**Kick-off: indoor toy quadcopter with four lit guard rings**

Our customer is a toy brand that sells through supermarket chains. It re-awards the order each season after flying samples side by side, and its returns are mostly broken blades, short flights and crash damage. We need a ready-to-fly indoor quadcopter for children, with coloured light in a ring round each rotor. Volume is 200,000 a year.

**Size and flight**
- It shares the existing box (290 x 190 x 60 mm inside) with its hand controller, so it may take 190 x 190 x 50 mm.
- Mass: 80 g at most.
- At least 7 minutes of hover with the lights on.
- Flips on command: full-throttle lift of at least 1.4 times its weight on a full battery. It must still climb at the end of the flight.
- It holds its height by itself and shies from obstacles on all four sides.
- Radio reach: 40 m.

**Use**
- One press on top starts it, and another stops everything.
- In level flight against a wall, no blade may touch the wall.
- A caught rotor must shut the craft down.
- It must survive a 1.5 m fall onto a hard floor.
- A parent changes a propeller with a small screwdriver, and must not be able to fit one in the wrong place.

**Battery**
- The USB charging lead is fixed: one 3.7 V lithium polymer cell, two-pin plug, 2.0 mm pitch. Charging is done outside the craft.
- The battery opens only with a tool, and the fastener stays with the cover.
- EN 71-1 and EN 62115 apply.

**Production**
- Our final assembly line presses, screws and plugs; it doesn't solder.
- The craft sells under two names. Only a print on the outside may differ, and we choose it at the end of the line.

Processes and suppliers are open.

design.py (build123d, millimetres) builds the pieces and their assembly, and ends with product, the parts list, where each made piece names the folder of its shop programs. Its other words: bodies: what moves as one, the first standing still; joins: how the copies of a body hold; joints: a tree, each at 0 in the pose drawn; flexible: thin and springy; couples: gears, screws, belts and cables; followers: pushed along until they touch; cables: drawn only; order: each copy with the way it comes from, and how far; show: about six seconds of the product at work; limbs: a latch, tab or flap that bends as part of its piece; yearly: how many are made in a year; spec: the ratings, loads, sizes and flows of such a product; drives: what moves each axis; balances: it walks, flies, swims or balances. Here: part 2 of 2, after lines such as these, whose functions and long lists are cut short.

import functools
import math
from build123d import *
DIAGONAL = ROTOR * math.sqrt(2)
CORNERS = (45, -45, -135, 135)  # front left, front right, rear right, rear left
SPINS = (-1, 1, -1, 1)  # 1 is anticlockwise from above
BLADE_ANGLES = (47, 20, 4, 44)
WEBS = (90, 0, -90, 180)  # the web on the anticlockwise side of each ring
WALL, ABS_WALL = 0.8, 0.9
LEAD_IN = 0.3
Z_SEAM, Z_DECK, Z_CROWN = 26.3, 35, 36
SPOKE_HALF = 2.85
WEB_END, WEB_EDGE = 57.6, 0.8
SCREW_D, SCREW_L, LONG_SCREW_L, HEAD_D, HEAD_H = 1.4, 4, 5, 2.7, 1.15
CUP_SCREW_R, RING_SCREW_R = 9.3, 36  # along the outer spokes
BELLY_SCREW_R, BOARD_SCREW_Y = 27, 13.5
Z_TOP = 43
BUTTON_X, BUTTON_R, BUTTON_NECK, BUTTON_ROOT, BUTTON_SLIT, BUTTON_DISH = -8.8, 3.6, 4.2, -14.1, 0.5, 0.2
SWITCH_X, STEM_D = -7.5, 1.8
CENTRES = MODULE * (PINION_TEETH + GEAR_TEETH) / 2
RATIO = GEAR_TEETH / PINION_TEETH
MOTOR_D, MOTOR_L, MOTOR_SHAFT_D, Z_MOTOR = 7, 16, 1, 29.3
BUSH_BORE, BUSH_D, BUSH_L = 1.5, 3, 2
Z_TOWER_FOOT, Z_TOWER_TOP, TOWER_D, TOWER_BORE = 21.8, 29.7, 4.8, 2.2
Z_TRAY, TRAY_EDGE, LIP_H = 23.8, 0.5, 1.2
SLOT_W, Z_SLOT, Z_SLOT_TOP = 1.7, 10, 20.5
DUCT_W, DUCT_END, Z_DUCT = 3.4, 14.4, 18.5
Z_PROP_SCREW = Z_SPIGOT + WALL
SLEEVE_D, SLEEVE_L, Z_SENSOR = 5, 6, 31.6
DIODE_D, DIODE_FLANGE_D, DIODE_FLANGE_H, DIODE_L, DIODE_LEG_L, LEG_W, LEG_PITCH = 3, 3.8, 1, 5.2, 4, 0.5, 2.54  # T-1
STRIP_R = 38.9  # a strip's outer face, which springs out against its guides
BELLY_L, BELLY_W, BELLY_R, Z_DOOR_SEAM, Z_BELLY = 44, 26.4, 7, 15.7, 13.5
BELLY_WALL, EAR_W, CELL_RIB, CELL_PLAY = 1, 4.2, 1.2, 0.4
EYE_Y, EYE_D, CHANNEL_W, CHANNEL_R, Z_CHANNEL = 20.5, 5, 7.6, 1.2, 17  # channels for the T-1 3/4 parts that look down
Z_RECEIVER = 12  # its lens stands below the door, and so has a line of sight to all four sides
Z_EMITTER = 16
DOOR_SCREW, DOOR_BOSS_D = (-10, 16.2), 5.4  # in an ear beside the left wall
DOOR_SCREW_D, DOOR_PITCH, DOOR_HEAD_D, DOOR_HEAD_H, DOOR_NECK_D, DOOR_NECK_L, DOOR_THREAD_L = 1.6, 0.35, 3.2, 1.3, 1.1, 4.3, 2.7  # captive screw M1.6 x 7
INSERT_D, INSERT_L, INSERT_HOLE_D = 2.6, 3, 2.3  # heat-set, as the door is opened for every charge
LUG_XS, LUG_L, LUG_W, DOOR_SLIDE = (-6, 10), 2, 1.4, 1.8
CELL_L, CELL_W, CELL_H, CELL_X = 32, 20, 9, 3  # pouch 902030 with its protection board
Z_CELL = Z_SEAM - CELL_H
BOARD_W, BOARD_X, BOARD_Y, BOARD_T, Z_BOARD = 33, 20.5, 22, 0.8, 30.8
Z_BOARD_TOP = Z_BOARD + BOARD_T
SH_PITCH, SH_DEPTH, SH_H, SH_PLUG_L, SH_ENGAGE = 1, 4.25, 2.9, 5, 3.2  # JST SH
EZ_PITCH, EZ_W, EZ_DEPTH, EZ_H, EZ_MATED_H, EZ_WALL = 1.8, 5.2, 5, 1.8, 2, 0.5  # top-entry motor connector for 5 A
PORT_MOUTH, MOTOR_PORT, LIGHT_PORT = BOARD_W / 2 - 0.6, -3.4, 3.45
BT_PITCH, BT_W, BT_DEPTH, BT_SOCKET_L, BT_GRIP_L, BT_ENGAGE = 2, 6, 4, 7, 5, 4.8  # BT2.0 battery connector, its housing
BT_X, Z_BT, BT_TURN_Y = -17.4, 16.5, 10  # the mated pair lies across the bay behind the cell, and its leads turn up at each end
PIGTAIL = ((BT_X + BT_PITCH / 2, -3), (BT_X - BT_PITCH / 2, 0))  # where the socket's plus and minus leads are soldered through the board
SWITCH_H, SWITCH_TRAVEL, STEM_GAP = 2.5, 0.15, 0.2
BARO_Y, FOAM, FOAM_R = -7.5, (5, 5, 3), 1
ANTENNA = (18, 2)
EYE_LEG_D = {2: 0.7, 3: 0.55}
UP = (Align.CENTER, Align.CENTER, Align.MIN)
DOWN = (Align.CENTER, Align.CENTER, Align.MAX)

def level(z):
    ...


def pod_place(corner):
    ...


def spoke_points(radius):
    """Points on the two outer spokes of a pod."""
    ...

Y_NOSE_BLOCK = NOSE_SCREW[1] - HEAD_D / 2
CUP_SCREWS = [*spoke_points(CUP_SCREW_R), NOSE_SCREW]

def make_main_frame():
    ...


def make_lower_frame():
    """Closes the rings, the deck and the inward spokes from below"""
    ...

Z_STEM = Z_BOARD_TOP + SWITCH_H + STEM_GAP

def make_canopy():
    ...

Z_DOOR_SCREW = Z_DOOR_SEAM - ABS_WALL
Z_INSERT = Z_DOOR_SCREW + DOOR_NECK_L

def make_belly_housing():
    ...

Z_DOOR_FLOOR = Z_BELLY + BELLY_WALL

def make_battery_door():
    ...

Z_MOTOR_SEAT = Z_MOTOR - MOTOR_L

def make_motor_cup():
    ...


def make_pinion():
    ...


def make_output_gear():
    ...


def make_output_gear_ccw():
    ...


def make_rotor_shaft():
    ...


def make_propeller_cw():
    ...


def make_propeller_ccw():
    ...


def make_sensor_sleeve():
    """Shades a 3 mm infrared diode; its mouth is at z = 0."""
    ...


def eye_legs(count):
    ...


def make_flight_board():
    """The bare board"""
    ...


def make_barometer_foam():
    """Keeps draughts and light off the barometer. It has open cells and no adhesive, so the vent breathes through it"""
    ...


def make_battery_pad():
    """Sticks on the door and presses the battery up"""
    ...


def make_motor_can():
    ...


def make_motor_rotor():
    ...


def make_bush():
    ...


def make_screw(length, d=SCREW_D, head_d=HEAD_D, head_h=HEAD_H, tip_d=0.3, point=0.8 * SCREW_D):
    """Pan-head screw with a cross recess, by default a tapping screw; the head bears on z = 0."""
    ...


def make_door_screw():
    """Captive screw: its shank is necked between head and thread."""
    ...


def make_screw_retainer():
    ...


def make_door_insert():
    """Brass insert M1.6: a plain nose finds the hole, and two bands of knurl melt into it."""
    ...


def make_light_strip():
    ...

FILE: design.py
def make_side_emitter():
    with BuildPart() as diode:
        Cylinder(DIODE_D / 2, DIODE_L, align=UP)
        fillet(diode.edges().group_by(Axis.Z)[-1], DIODE_D / 2 - 0.1)
        Cylinder(DIODE_FLANGE_D / 2, DIODE_FLANGE_H, align=UP)
        with GridLocations(LEG_PITCH, 0, 2, 1):
            Box(LEG_W, LEG_W, DIODE_LEG_L, align=DOWN)
    return diode.part


def make_down_eye(legs, z_tip):
    """A flangeless 5 mm infrared part that hangs from the board on long legs."""
    with BuildPart() as eye:
        with Locations((0, 0, z_tip)):
            Cylinder(EYE_D / 2, 8.6, align=UP)
        fillet(eye.edges().group_by(Axis.Z)[0], EYE_D / 2 - 0.1)
        with Locations(*[(x, 0, Z_BOARD_TOP + 1) for x in eye_legs(legs)]):
            Cylinder(EYE_LEG_D[legs] / 2, Z_BOARD - z_tip - 5, align=DOWN)
    return eye.part


def sh_nose(pins, grow):
    """Section of a JST SH plug, with the rib that keys it."""
    with BuildSketch(Plane.YZ, mode=Mode.PRIVATE) as nose:
        with Locations((0, -SH_H / 2)):
            Rectangle(pins * SH_PITCH + 1 + grow, 1.9 + grow)
        with Locations((0, -SH_H / 2 + 1)):
            Rectangle(0.6, 0.5)
    return nose.sketch


def make_sh_socket(pins):
    """Side entry, hanging under z = 0, its mouth at x = 0."""
    with BuildPart() as socket:
        Box(SH_DEPTH, pins * SH_PITCH + 2, SH_H, align=(Align.MAX, Align.CENTER, Align.MAX))
        extrude(sh_nose(pins, 0), amount=-SH_ENGAGE, mode=Mode.SUBTRACT)
    return socket.part


def make_sh_plug(pins):
    with BuildPart() as plug:
        extrude(sh_nose(pins, 0.02), amount=-SH_ENGAGE)
        with Locations((0, 0, -SH_H / 2)):
            Box(SH_PLUG_L - SH_ENGAGE, pins * SH_PITCH + 2, 2.6, align=(Align.MIN, Align.CENTER, Align.CENTER))
    return plug.part


def ez_nose(grow):
    """Plan of a motor plug, with the neck that keys it and leads its wires out."""
    with BuildSketch(level(-EZ_WALL), mode=Mode.PRIVATE) as nose:
        with Locations((-EZ_DEPTH / 2, 0)):
            Rectangle(EZ_DEPTH - 2 * EZ_WALL + grow, EZ_W - 2 * EZ_WALL + grow)
        Rectangle(2 * EZ_WALL, 2 * EZ_PITCH - EZ_WALL, align=(Align.MAX, Align.CENTER))
    return nose.sketch


def make_motor_socket():
    """Hangs under z = 0 and takes its plug from below; the wires leave at x = 0."""
    with BuildPart() as socket:
        Box(EZ_DEPTH, EZ_W, EZ_H, align=(Align.MAX, Align.CENTER, Align.MAX))
        extrude(ez_nose(0), amount=EZ_WALL - EZ_H, mode=Mode.SUBTRACT)
    return socket.part


def make_motor_plug():
    with BuildPart() as plug:
        extrude(ez_nose(0.02), amount=EZ_WALL - EZ_MATED_H)
    return plug.part


def bt_nose(grow):
    """Section of a BT2.0 plug, with the rib that keys it."""
    with BuildSketch(mode=Mode.PRIVATE) as nose:
        Rectangle(BT_DEPTH - 1.2 + grow, BT_W - 1.2 + grow)
        with Locations((BT_DEPTH / 2 - 0.6, 0)):
            Rectangle(0.6, 1)
    return nose.sketch


def make_battery_socket():
    """Hangs on the board's pigtail; its mouth is at z = 0."""
    with BuildPart() as socket:
        Box(BT_DEPTH, BT_W, BT_SOCKET_L, align=UP)
        extrude(bt_nose(0), amount=BT_ENGAGE, mode=Mode.SUBTRACT)
    return socket.part


def make_battery_plug():
    with BuildPart() as plug:
        extrude(bt_nose(0.02), amount=BT_ENGAGE)
        Box(BT_DEPTH, BT_W, BT_GRIP_L, align=DOWN)
        # finger grooves on both broad faces
        with Locations((0, 0, -BT_GRIP_L / 3), (0, 0, -2 * BT_GRIP_L / 3)), GridLocations(BT_DEPTH, 0, 2, 1):
            Box(0.6, BT_W, 0.8, mode=Mode.SUBTRACT)
    return plug.part


def make_battery():
    with BuildPart() as cell:
        Box(CELL_L, CELL_W, CELL_H, align=UP)
        fillet(cell.edges().filter_by(Axis.X), 1.5)
    return cell.part


def make_switch_body():
    with BuildPart() as body:
        Box(4.2, 3.2, 1.8, align=UP)
        with Locations((0, 0, 1.2 - SWITCH_TRAVEL)):
            Cylinder(1.13, 1, align=UP, mode=Mode.SUBTRACT)
    return body.part


def make_switch_key():
    with BuildPart() as key:
        with Locations((0, 0, 1.2)):
            Cylinder(1.1, SWITCH_H - 1.2, align=UP)
    return key.part


def make_barometer():
    with BuildPart() as chip:
        Box(2, 2.5, 0.95, align=UP)
    return chip.part


# ---------------------------------------------------------------- leads
def lead(d, colour, place, corners):
    """A wire through corners, each rounded to 3.2 diameters, on the frame."""
    points = [(place * Pos(corner)).position for corner in corners]
    ways = [(b - a).normalized() for a, b in zip(points, points[1:])]
    through = [(points[0], ways[0])]
    for point, before, after in zip(points[1:], ways, ways[1:]):
        if before == after:
            continue
        back = 3.2 * d * math.tan(math.radians(before.get_angle(after)) / 2)
        through += [(point - before * back, before), (point + after * back, after)]
    through.append((points[-1], ways[-1]))
    return {"d": d, "finish": f"{colour} plastic", "through": [["frame", [round(v, 2) for v in point], [round(v, 3) for v in way]] for point, way in through]}


X_WIRES, Z_WIRES = PORT_MOUTH + SH_PLUG_L - SH_ENGAGE, Z_BOARD - SH_H / 2  # where the wires leave a light plug


def motor_lead(corner, side, colour):
    """Thin-walled AWG 26, from under the can, up the slot and the duct, past the screw block and along the inward spoke to its plug"""
    x_motor, y, y_pin, z_pin = DIAGONAL - CENTRES, 0.36 * side, MOTOR_PORT - side * EZ_PITCH / 2, Z_BOARD - (EZ_WALL + EZ_MATED_H) / 2
    y_spoke, z_spoke = (Y_NOSE_BLOCK + WALL - SPOKE_HALF) / 2, z_pin + 0.38 * side  # one above the other
    x_tag, x_slot, x_duct, z_turn = x_motor + 0.6, x_motor - MOTOR_D / 2 - 0.5, DIAGONAL - DUCT_END + 2, Z_SLOT + 0.8
    return lead(0.7, colour, Rot(0, 0, corner), [
        (x_tag, y, Z_MOTOR_SEAT), (x_tag, y, z_turn), (x_slot, y, z_turn), (x_slot, y, Z_DUCT + 1.5), (x_duct, y, Z_TRAY), (x_duct, y, z_spoke - 1.8),
        (x_duct - 1.5, y_spoke, z_spoke), (PORT_MOUTH + 5.5, y_spoke, z_spoke), (PORT_MOUTH + 1, y_pin, z_pin), (PORT_MOUTH, y_pin, z_pin)])


def strip_lead(corner, pin, colour):
    """From the plug to a pad at the strip's end, by a dog-leg that gives when the plug is drawn"""
    y_pin, y_pad = LIGHT_PORT + (pin - 1.5) * SH_PITCH, 11.2 + SH_PITCH * pin
    x_turn = X_WIRES + 1.8 + 0.7 * (3 - pin)
    x_pad = DIAGONAL - math.sqrt(STRIP_R ** 2 - y_pad ** 2)
    return lead(0.5, colour, Rot(0, 0, corner), [(X_WIRES, y_pin, Z_WIRES), (x_turn, y_pin, Z_WIRES), (x_turn, y_pad, Z_WIRES), (x_pad, y_pad, Z_WIRES)])


def sensor_lead(corner, pin, colour):
    """From the plug along the ring and through the web to a leg of the diode"""
    y_pin, out = LIGHT_PORT + (pin - 1.5) * SH_PITCH, 3 - pin
    x_turn, x_leg, y_leg = X_WIRES + 1.7 + 0.7 * out, WEB_END - SLEEVE_L - DIODE_FLANGE_H - DIODE_LEG_L, (0.5 - out) * LEG_PITCH
    in_web = [(BELLY_SCREW_R + 3, -3.2 - 0.8 * out, Z_WIRES), (x_leg - 9, y_leg - 1, Z_WIRES + 0.5), (x_leg - 2, y_leg, Z_SENSOR), (x_leg, y_leg, Z_SENSOR)]
    return lead(0.5, colour, Rot(0, 0, corner), [(X_WIRES, y_pin, Z_WIRES), (x_turn, y_pin, Z_WIRES), (x_turn, 12.5, Z_WIRES), *[tuple(Vector(p).rotate(Axis.Z, 45)) for p in in_web]])


Y_BT_END = (BT_SOCKET_L + BT_GRIP_L) / 2


def pigtail_lead(pole, colour):
    """AWG 24, from the board through the lower frame and round to the socket. Drawn out, it brings the whole socket 8 clear of the bay's mouth,
    where one hand holds the socket and the other the plug"""
    (x, y), z_high = PIGTAIL[pole], Z_SEAM - 1.1
    return lead(1.2, colour, Location(), [(x, y, Z_BOARD), (x, y, z_high), (x, BT_TURN_Y, z_high), (x, BT_TURN_Y, Z_BT), (x, Y_BT_END, Z_BT)])


def battery_lead(pole, colour):
    """AWG 24, from the plug round to the cell's protection board; it passes over no rib, so the cell drops straight out with it"""
    x, z_high = PIGTAIL[pole][0], Z_SEAM - 1.8
    return lead(1.2, colour, Location(), [(x, -Y_BT_END, Z_BT), (x, -BT_TURN_Y, Z_BT), (x, -BT_TURN_Y, z_high), (CELL_X - CELL_L / 2, 4.5 * pole - 3, z_high)])


def antenna():
    """A quarter wave of wire that rises from the board and lies under the canopy"""
    z = Z_TOP - 4
    return lead(0.6, "white", Location(), [(*ANTENNA, Z_BOARD_TOP), (*ANTENNA, z), (8, 6, z), (0, 13, z), (-3, 11, z)])


PODS = [pod_place(corner) for corner in CORNERS]
ROTORS = [pod * Rot(0, 0, angle - corner) for pod, angle, corner in zip(PODS, BLADE_ANGLES, CORNERS)]
MOTORS = [pod * Pos(-CENTRES, 0, 0) for pod in PODS]
PINIONS = [motor * Rot(0, 0, 180 - RATIO * (angle - corner)) for motor, angle, corner in zip(MOTORS, BLADE_ANGLES, CORNERS)]
SENSORS = [Rot(0, 0, web) * Plane.YZ.offset(WEB_END).location * Pos(0, Z_SENSOR, 0) for web in WEBS]
MOTOR_PORTS = [Rot(0, 0, corner) * Pos(PORT_MOUTH, MOTOR_PORT, Z_BOARD) for corner in CORNERS]
LIGHT_PORTS = [Rot(0, 0, corner) * Pos(PORT_MOUTH, LIGHT_PORT, Z_BOARD) for corner in CORNERS]
BT_PLACE = Plane((BT_X, BT_GRIP_L - Y_BT_END, Z_BT), x_dir=(0, 0, 1), z_dir=(0, 1, 0)).location
FROM_BELOW = Rot(180, 0, 0)

if __name__ == "__main__":
    cw, ccw, cw_gear, ccw_gear = make_propeller_cw(), make_propeller_ccw(), make_output_gear(), make_output_gear_ccw()
    cup, pinion, shaft = make_motor_cup(), make_pinion(), make_rotor_shaft()
    can, rotor, bush, screw, long_screw = make_motor_can(), make_motor_rotor(), make_bush(), make_screw(SCREW_L), make_screw(LONG_SCREW_L)
    sleeve, emitter, strip = make_sensor_sleeve(), make_side_emitter(), make_light_strip()
    motor_socket, motor_plug, light_socket, light_plug = make_motor_socket(), make_motor_plug(), make_sh_socket(4), make_sh_plug(4)
    assembly = Compound(children=[
        Location() * make_main_frame(),  # Main frame-1
        Location() * make_lower_frame(),  # Lower frame-1
        Location() * make_canopy(),  # Canopy-1
        Location() * make_belly_housing(),  # Belly housing-1
        Location() * make_battery_door(),  # Battery door-1
        *[pod * cup for pod in PODS],  # Motor cup
        *[motor * can for motor in MOTORS],  # Motor can
        *[place * rotor for place in PINIONS],  # Motor rotor
        *[place * pinion for place in PINIONS],  # Pinion
        *[pod * Pos(0, 0, Z_TOWER_FOOT) * bush for pod in PODS],  # Lower bush
        *[pod * Pos(0, 0, Z_TOWER_TOP - BUSH_L) * bush for pod in PODS],  # Upper bush
        *[place * shaft for place in ROTORS],  # Rotor shaft
        *[place * cw_gear for place in ROTORS[0::2]],  # Output gear
        *[place * ccw_gear for place in ROTORS[1::2]],  # Output gear CCW
        *[place * cw for place in ROTORS[0::2]],  # Propeller CW
        *[place * ccw for place in ROTORS[1::2]],  # Propeller CCW
        *[place * Pos(0, 0, Z_PROP_SCREW) * screw for place in ROTORS],  # Propeller screw
        *[pod * Pos(x, y, Z_SEAM) * FROM_BELOW * screw for pod in PODS for x, y in CUP_SCREWS],  # Cup screw
        *[pod * Pos(x, y, Z_SEAM) * FROM_BELOW * screw for pod in PODS for x, y in spoke_points(RING_SCREW_R)],  # Frame screw
        *[Rot(0, 0, web) * Pos(BELLY_SCREW_R, 0, Z_SEAM - BELLY_WALL) * FROM_BELOW * long_screw for web in WEBS],  # Belly screw
        *[Pos(0, side * BOARD_SCREW_Y, Z_BOARD) * FROM_BELOW * screw for side in (1, -1)],  # Board screw
        Pos(*DOOR_SCREW, Z_DOOR_SCREW) * FROM_BELOW * make_door_screw(),  # Door screw-1
        Pos(*DOOR_SCREW, Z_DOOR_SEAM) * make_screw_retainer(),  # Screw retainer-1
        Pos(*DOOR_SCREW, Z_INSERT) * FROM_BELOW * make_door_insert(),  # Door insert-1
        *[pod * strip for pod in PODS],  # Light strip
        *[place * sleeve for place in SENSORS],  # Sensor sleeve
        *[place * Pos(0, 0, -SLEEVE_L - DIODE_FLANGE_H) * emitter for place in SENSORS],  # Side emitter
        Pos(0, 0, Z_BOARD) * make_flight_board(),  # Flight board-1
        Pos(0, EYE_Y, 0) * make_down_eye(2, Z_EMITTER),  # Down emitter-1
        Pos(0, -EYE_Y, 0) * make_down_eye(3, Z_RECEIVER),  # Infrared receiver-1
        Pos(SWITCH_X, 0, Z_BOARD_TOP) * make_switch_body(),  # Switch body-1
        Pos(SWITCH_X, 0, Z_BOARD_TOP) * make_switch_key(),  # Switch key-1
        Pos(0, BARO_Y, Z_BOARD_TOP) * make_barometer(),  # Barometer-1
        Pos(0, BARO_Y, Z_BOARD_TOP) * make_barometer_foam(),  # Barometer foam-1
        *[port * motor_socket for port in MOTOR_PORTS],  # Motor socket
        *[port * motor_plug for port in MOTOR_PORTS],  # Motor plug
        *[port * light_socket for port in LIGHT_PORTS],  # Light socket
        *[port * light_plug for port in LIGHT_PORTS],  # Light plug
        BT_PLACE * make_battery_socket(),  # Battery socket-1
        BT_PLACE * make_battery_plug(),  # Battery plug-1
        Pos(CELL_X, 0, Z_CELL) * make_battery(),  # Battery-1
        Pos(0, 0, Z_DOOR_FLOOR) * make_battery_pad(),  # Battery pad-1
    ])

FOUR = (1, 2, 3, 4)
AXES = ("front left", "front right", "rear right", "rear left")
PROPS = ("Propeller CW-1", "Propeller CCW-1", "Propeller CW-2", "Propeller CCW-2")
GEARS = ("Output gear-1", "Output gear CCW-1", "Output gear-2", "Output gear CCW-2")
MOTOR = "coreless brushed motor 716 with knurled shaft, 3.7 V 5.5 W, 60000 rpm"
SWITCH = "tactile switch PTS810, 4.2 x 3.2 x 2.5"
WHITE, ORANGE = "#f2f2f0 plastic", "#ff7a10 plastic"
TAPPING = {"bought": f"TAPPING {SCREW_D}x{SCREW_L}", "finish": "nickel"}
BUSH = {"bought": "oiled sintered bronze bush 1.5 x 3 x 2", "material": "sintered bronze", "finish": "bronze", "grams": 0.07}
BELOW, ABOVE = [0, 0, -1], [0, 0, 1]
BUTTON_SWING = round(math.degrees((STEM_GAP + SWITCH_TRAVEL) / (SWITCH_X - BUTTON_ROOT)), 1)


def copies(name, numbers=FOUR):
    return [f"{name}-{n}" for n in numbers]


def put(names, way, travel):
    return {"put": names, "from": way, "travel": travel}


def heading(angle):
    return list(Vector(1, 0, 0).rotate(Axis.Z, angle))


def drive_steps(n):
    return {"group": f"drive {n}", "steps": [
        {"put": [f"Motor cup-{n}"]}, put([f"Lower bush-{n}"], BELOW, 25), put([f"Upper bush-{n}"], ABOVE, 5),
        {"group": f"motor {n}", "steps": [{"put": [f"Motor can-{n}", f"Motor rotor-{n}"]}, put([f"Pinion-{n}"], ABOVE, 5)]},
        put([f"@motor {n}"], ABOVE, 20), put([f"Rotor shaft-{n}"], BELOW, 36), put([GEARS[n - 1]], ABOVE, 8)]}


product = {
    "name": "Toy quadcopter with light rings",
    "yearly": 200000,
    "pieces": {
        "Main frame": {"folder": "main_frame", "material": "PP", "finish": WHITE},
        "Lower frame": {"folder": "lower_frame", "material": "PP", "finish": WHITE},
        "Canopy": {"folder": "canopy", "material": "ABS", "finish": WHITE},
        "Belly housing": {"folder": "belly_housing", "material": "ABS", "finish": WHITE},
        "Battery door": {"folder": "battery_door", "material": "ABS", "finish": WHITE},
        "Motor cup": {"folder": "motor_cup", "material": "PP", "finish": WHITE},
        "Pinion": {"folder": "pinion", "material": "PA6", "finish": "#e8e4d8 plastic"},
        "Output gear": {"folder": "output_gear", "material": "acetal (POM)", "finish": "#e8e4d8 plastic"},
        "Output gear CCW": {"folder": "output_gear_ccw", "material": "acetal (POM)", "finish": "#e8e4d8 plastic"},
        "Rotor shaft": {"folder": "rotor_shaft", "material": "stainless steel 304", "finish": "stainless steel"},
        "Propeller CW": {"folder": "propeller_cw", "material": "PP", "finish": ORANGE},
        "Propeller CCW": {"folder": "propeller_ccw", "material": "PP", "finish": ORANGE},
        "Sensor sleeve": {"folder": "sensor_sleeve", "material": "ABS", "finish": "black plastic"},
        "Flight board": {"folder": "flight_board", "material": "FR4", "finish": "green plastic"},
        "Barometer foam": {"folder": "barometer_foam", "material": "foam", "finish": "black foam"},
        "Battery pad": {"folder": "battery_pad", "material": "foam", "finish": "black foam"},
        "Motor can": {"bought": MOTOR, "material": "steel", "finish": "nickel", "grams": 2.6},
        "Motor rotor": {"bought": MOTOR, "material": "steel", "finish": "steel", "grams": 0.1},
        "Lower bush": BUSH, "Upper bush": BUSH,
        "Propeller screw": TAPPING, "Cup screw": TAPPING, "Frame screw": TAPPING, "Board screw": TAPPING,
        "Door screw": {"bought": f"captive pan-head screw M{DOOR_SCREW_D} x {DOOR_NECK_L + DOOR_THREAD_L:g} with necked shank", "material": "steel", "finish": "nickel", "grams": 0.14,
                       "threads": [{"male": True, "d": DOOR_SCREW_D, "pitch": DOOR_PITCH, "from": [0, 0, -DOOR_NECK_L], "to": [0, 0, -DOOR_NECK_L - DOOR_THREAD_L]}]},
        "Screw retainer": {"bought": f"nylon retaining washer for M{DOOR_SCREW_D}", "material": "PA6", "finish": "white plastic", "grams": 0.004, "flexible": True},
        "Door insert": {"bought": f"brass heat-set insert M{DOOR_SCREW_D} x {INSERT_L}, {INSERT_D} over its knurl", "material": "brass", "finish": "brass", "grams": 0.06,
                        "threads": [{"male": False, "d": DOOR_SCREW_D, "pitch": DOOR_PITCH, "from": [0, 0, 0], "to": [0, 0, -INSERT_L]}]},
        "Belly screw": {**TAPPING, "bought": f"TAPPING {SCREW_D}x{LONG_SCREW_L}"},
        "Light strip": {"bought": "flexible LED strip 4 mm, red green blue, 3.7 V 0.2 W", "material": "polyimide", "finish": "white plastic", "grams": 0.35},
        "Side emitter": {"bought": "IR LED 3 mm, 940 nm, 50 deg beam, 1.3 V 0.02 W", "material": "epoxy", "finish": "#20202c plastic", "grams": 0.1},
        "Down emitter": {"bought": "flangeless IR LED 5 mm, 940 nm, 1.3 V 0.02 W", "material": "epoxy", "finish": "#20202c plastic", "grams": 0.25},
        "Infrared receiver": {"bought": "infrared receiver 38 kHz, 5 mm round, 3 V", "material": "epoxy", "finish": "black plastic", "grams": 0.3},

        "Switch body": {"bought": SWITCH, "material": "PA6", "finish": "steel", "grams": 0.04},
        "Switch key": {"bought": SWITCH, "material": "PA6", "finish": "black plastic", "grams": 0.01},
        "Barometer": {"bought": "pressure sensor BMP280", "material": "steel", "finish": "steel", "grams": 0.01},
        "Motor socket": {"bought": "top-entry wire-to-board header, 2 pins at 1.8 mm, 5 A", "material": "PA6", "finish": "#e8e0c8 plastic", "grams": 0.07},
        "Motor plug": {"bought": "top-entry wire-to-board plug, 2 pins at 1.8 mm, 5 A", "material": "PA6", "finish": "white plastic", "grams": 0.04},
        "Light socket": {"bought": "JST SH socket SM04B-SRSS-TB", "material": "PA6", "finish": "#e8e0c8 plastic", "grams": 0.08},
        "Light plug": {"bought": "JST SH plug SHR-04V-S-B", "material": "PA6", "finish": "white plastic", "grams": 0.05},
        "Battery socket": {"bought": "BT2.0 battery socket on a pigtail, 2 pins, 9 A, 15 A in bursts", "material": "PA6", "finish": "white plastic", "grams": 0.2},
        "Battery plug": {"bought": "BT2.0 battery plug, 2 pins, 9 A, 15 A in bursts", "material": "PA6", "finish": "white plastic", "grams": 0.2},
        "Battery": {"bought": "lithium polymer battery 902030, 3.7 V 500 mAh 25C, 50C in bursts, with protection circuit", "material": "aluminium", "finish": "aluminium", "grams": 12.5},
    },
    "bodies": {
        "frame": ["Main frame-1"],
        **{f"{axis} rotor": [f"Rotor shaft-{n}", gear, prop, f"Propeller screw-{n}"] for n, axis, gear, prop in zip(FOUR, AXES, GEARS, PROPS)},
        **{f"{axis} armature": [f"Motor rotor-{n}", f"Pinion-{n}"] for n, axis in zip(FOUR, AXES)},
        "switch key": ["Switch key-1"],
    },
    "joins": [
        *[[f"{a}-{n}", f"{b}-{n}", "press"] for n in FOUR for a, b in (
            ("Lower bush", "Motor cup"), ("Upper bush", "Motor cup"), ("Motor can", "Motor cup"), ("Pinion", "Motor rotor"), ("Side emitter", "Sensor sleeve"))],
        *[[gear, f"Rotor shaft-{n}", "press"] for n, gear in zip(FOUR, GEARS)],
        ["Screw retainer-1", "Battery door-1", "press"],
        ["Door insert-1", "Belly housing-1", "press"],  # melted in hot
        *[[part, "Flight board-1", "solder"] for part in (*copies("Motor socket"), *copies("Light socket"), "Down emitter-1", "Infrared receiver-1", "Switch body-1", "Barometer-1")],
        # The plugs hold by their contacts and friction locks, and are pulled by hand
        *[[f"{kind} plug-{n}", f"{kind} socket-{n}", "press"] for kind in ("Motor", "Light") for n in FOUR],
        ["Battery plug-1", "Battery socket-1", "press"],
        ["Barometer foam-1", "Main frame-1", "press"],
        ["Battery pad-1", "Battery door-1", "glue"],  # self-adhesive
        ["Canopy-1", "Main frame-1", "snap"],
    ],
    "joints": [
        *[{"name": f"{axis} rotor", "type": "hinge", "on": "frame", "moves": f"{axis} rotor", "at": list((pod * Pos(0, 0, Z_TOWER_TOP)).position), "axis": [0, 0, spin]} for axis, pod, spin in zip(AXES, PODS, SPINS)],
        *[{"name": f"{axis} motor", "type": "hinge", "on": "frame", "moves": f"{axis} armature", "at": list((motor * Pos(0, 0, Z_MOTOR)).position), "axis": [0, 0, spin]} for axis, motor, spin in zip(AXES, MOTORS, SPINS)],
        {"name": "switch", "type": "slide", "on": "frame", "moves": "switch key", "at": [SWITCH_X, 0, Z_STEM], "axis": BELOW, "range": [0, SWITCH_TRAVEL]},
    ],
    "limbs": [{"name": "button", "of": "Canopy-1", "box": [[BUTTON_ROOT, -BUTTON_R - 0.1, Z_STEM - 0.1], [BUTTON_X + BUTTON_R + 0.1, BUTTON_R + 0.1, Z_TOP + 0.1]],
               "at": [BUTTON_ROOT, 0, Z_TOP - ABS_WALL / 2], "axis": [0, 1, 0], "range": [0, BUTTON_SWING]}],
    "followers": [{"joint": "switch", "between": ["Switch key-1", "button"], "toward": -1}],
    "couples": [{"follows": f"{axis} motor", "drive": f"{axis} rotor", "ratio": -RATIO, "between": [f"Pinion-{n}", gear]} for n, axis, gear in zip(FOUR, AXES, GEARS)],
    # The motor's figures are estimates: 0.58 mN m per ampere, 0.75 ohm and 0.11 A unloaded; the stage passes 88%. Each motor's switch, shunt, plug and leads add 0.075 ohm,
    # and the cell with its protection and plug 0.07 ohm for all four. A rotor hovers at 10,600 rpm, 1.35 mN m and 0.95 A, and is rated at 1.2 A. It stalls at 4 A.
    # At full throttle the four lift 112 g on a full cell (13,500 rpm, 1.5 A each), 92 g at 3.7 V and 85 g at 3.5 V, where the craft lands itself.
    "drives": [{"joint": f"{axis} rotor", "by": [f"Motor can-{n}", f"Motor rotor-{n}"], "rated": 0.0017, "peak": 0.0061, "speed": 81000, "brake": False} for n, axis in zip(FOUR, AXES)],
    "balances": True,
    # Rail VBAT: the battery, 3.7 V, 3.6 A at hover and 6.4 A at full throttle, by its BT2.0 plug and the pigtail to J1. Four rotors blocked at once draw 15 A
    # for 20 ms, which cell, plug and planes bear. The cell's own circuit cuts a short.
    # Rail +3V0: regulator U5, 3 V, 0.1 A, for controller, inertial chip, barometer, radio and the downward infrared parts. The button starts it and stops it,
    # and the drives with it; the switch passes only the regulator's enable signal.
    # Motors 1 to 4: 1.5 A each from VBAT and 4 A at stall, switched by Q1 to Q4 (5 A), by two leads through the inward spoke to J2 to J5 (5 A).
    # The controller reads each motor's own shunt, R18 to R21, ramps the throttle, and cuts all four when one draws over 2.5 A for 20 ms.
    # Light strips 1 to 4: 60 mA each from VBAT, switched by Q5, by two leads to pins 3 and 4 of J6 to J9.
    # Side emitters 1 to 4: 20 mA each from VBAT, switched by Q6 to Q9, by two leads through the web to pins 1 and 2 of J6 to J9.
    # The down emitter, the receiver, the barometer and the switch are soldered to the board. There are no brakes or encoders.
    "cables": [
        *[motor_lead(corner, side, colour) for corner, spin in zip(CORNERS, SPINS) for side, colour in zip((1, -1), ("red", "blue") if spin > 0 else ("white", "black"))],
        *[strip_lead(corner, pin, colour) for corner in CORNERS for pin, colour in ((0, "red"), (1, "black"))],
        *[sensor_lead(corner, pin, colour) for corner in CORNERS for pin, colour in ((2, "yellow"), (3, "black"))],
        *[route(pole, colour) for route in (pigtail_lead, battery_lead) for pole, colour in enumerate(("red", "black"))],
        antenna(),
    ],
    "order": [
        {"put": ["Main frame-1"]},
        put(copies("Light strip"), BELOW, 10), put(["Barometer foam-1"], BELOW, 10),
        *[step for n, web in zip(FOUR, WEBS) for step in (
            {"group": f"sensor {n}", "steps": [{"put": [f"Sensor sleeve-{n}"]}, put([f"Side emitter-{n}"], heading(web + 180), 8)]}, put([f"@sensor {n}"], BELOW, 12))],
        {"group": "board", "steps": [
            {"put": ["Flight board-1"]}, put(["Barometer-1"], ABOVE, 5), put(["Switch body-1", "Switch key-1"], ABOVE, 5),
            put([*copies("Motor socket"), *copies("Light socket"), "Down emitter-1", "Infrared receiver-1"], BELOW, 8)]},
        put(["@board"], BELOW, 12), put(copies("Board screw", (1, 2)), BELOW, 25),
        *[step for n in FOUR for step in (drive_steps(n), put([f"@drive {n}"], BELOW, 15))],
        put(copies("Cup screw", range(1, 13)), BELOW, 32),
        put(copies("Motor plug"), BELOW, 35),
        *[{"put": [f"Light plug-{n}"], "path": [[v * (SH_ENGAGE + LEAD_IN) for v in heading(corner)], [0, 0, -35]]} for n, corner in zip(FOUR, CORNERS)],
        put(["Lower frame-1"], BELOW, 35), put(copies("Frame screw", range(1, 9)), BELOW, 32),
        {"group": "belly", "steps": [{"put": ["Belly housing-1"]}, put(["Door insert-1"], BELOW, 6)]},
        put(["@belly"], BELOW, 30), put(copies("Belly screw"), BELOW, 32),
        # Plugs come on the leads of their motor, strip or cell, and the battery socket on the board's pigtail; they are listed as pieces of their own
        {"group": "connector", "steps": [{"put": ["Battery socket-1"]}, put(["Battery plug-1"], [0, -1, 0], 8)]},
        put(["Battery-1"], BELOW, 28), put(["@connector"], BELOW, 20),
        {"group": "door", "steps": [{"put": ["Battery door-1"]}, put(["Battery pad-1", "Screw retainer-1"], ABOVE, 6)]},
        {"put": ["@door"], "path": [[-DOOR_SLIDE, 0, 0], [0, 0, -20]]}, put(["Door screw-1"], BELOW, 22),
        put(["Canopy-1"], ABOVE, 12), put(list(PROPS), ABOVE, 12), put(copies("Propeller screw"), ABOVE, 10),
    ],
    "show": [
        {"move": {"button": BUTTON_SWING}, "seconds": 0.3},
        {"move": {"button": 0}, "light": True, "seconds": 0.3},
        {"move": {f"{axis} rotor": 360 for axis in AXES}, "seconds": 1.5},
        {"move": {f"{axis} rotor": 2520 for axis in AXES}, "seconds": 4, "steady": True},
    ],
    "spec": {"size": [171, 171, 43], "grams": 66, "volts": 3.7, "watts": 12.5, "run_hours": 0.12},
}
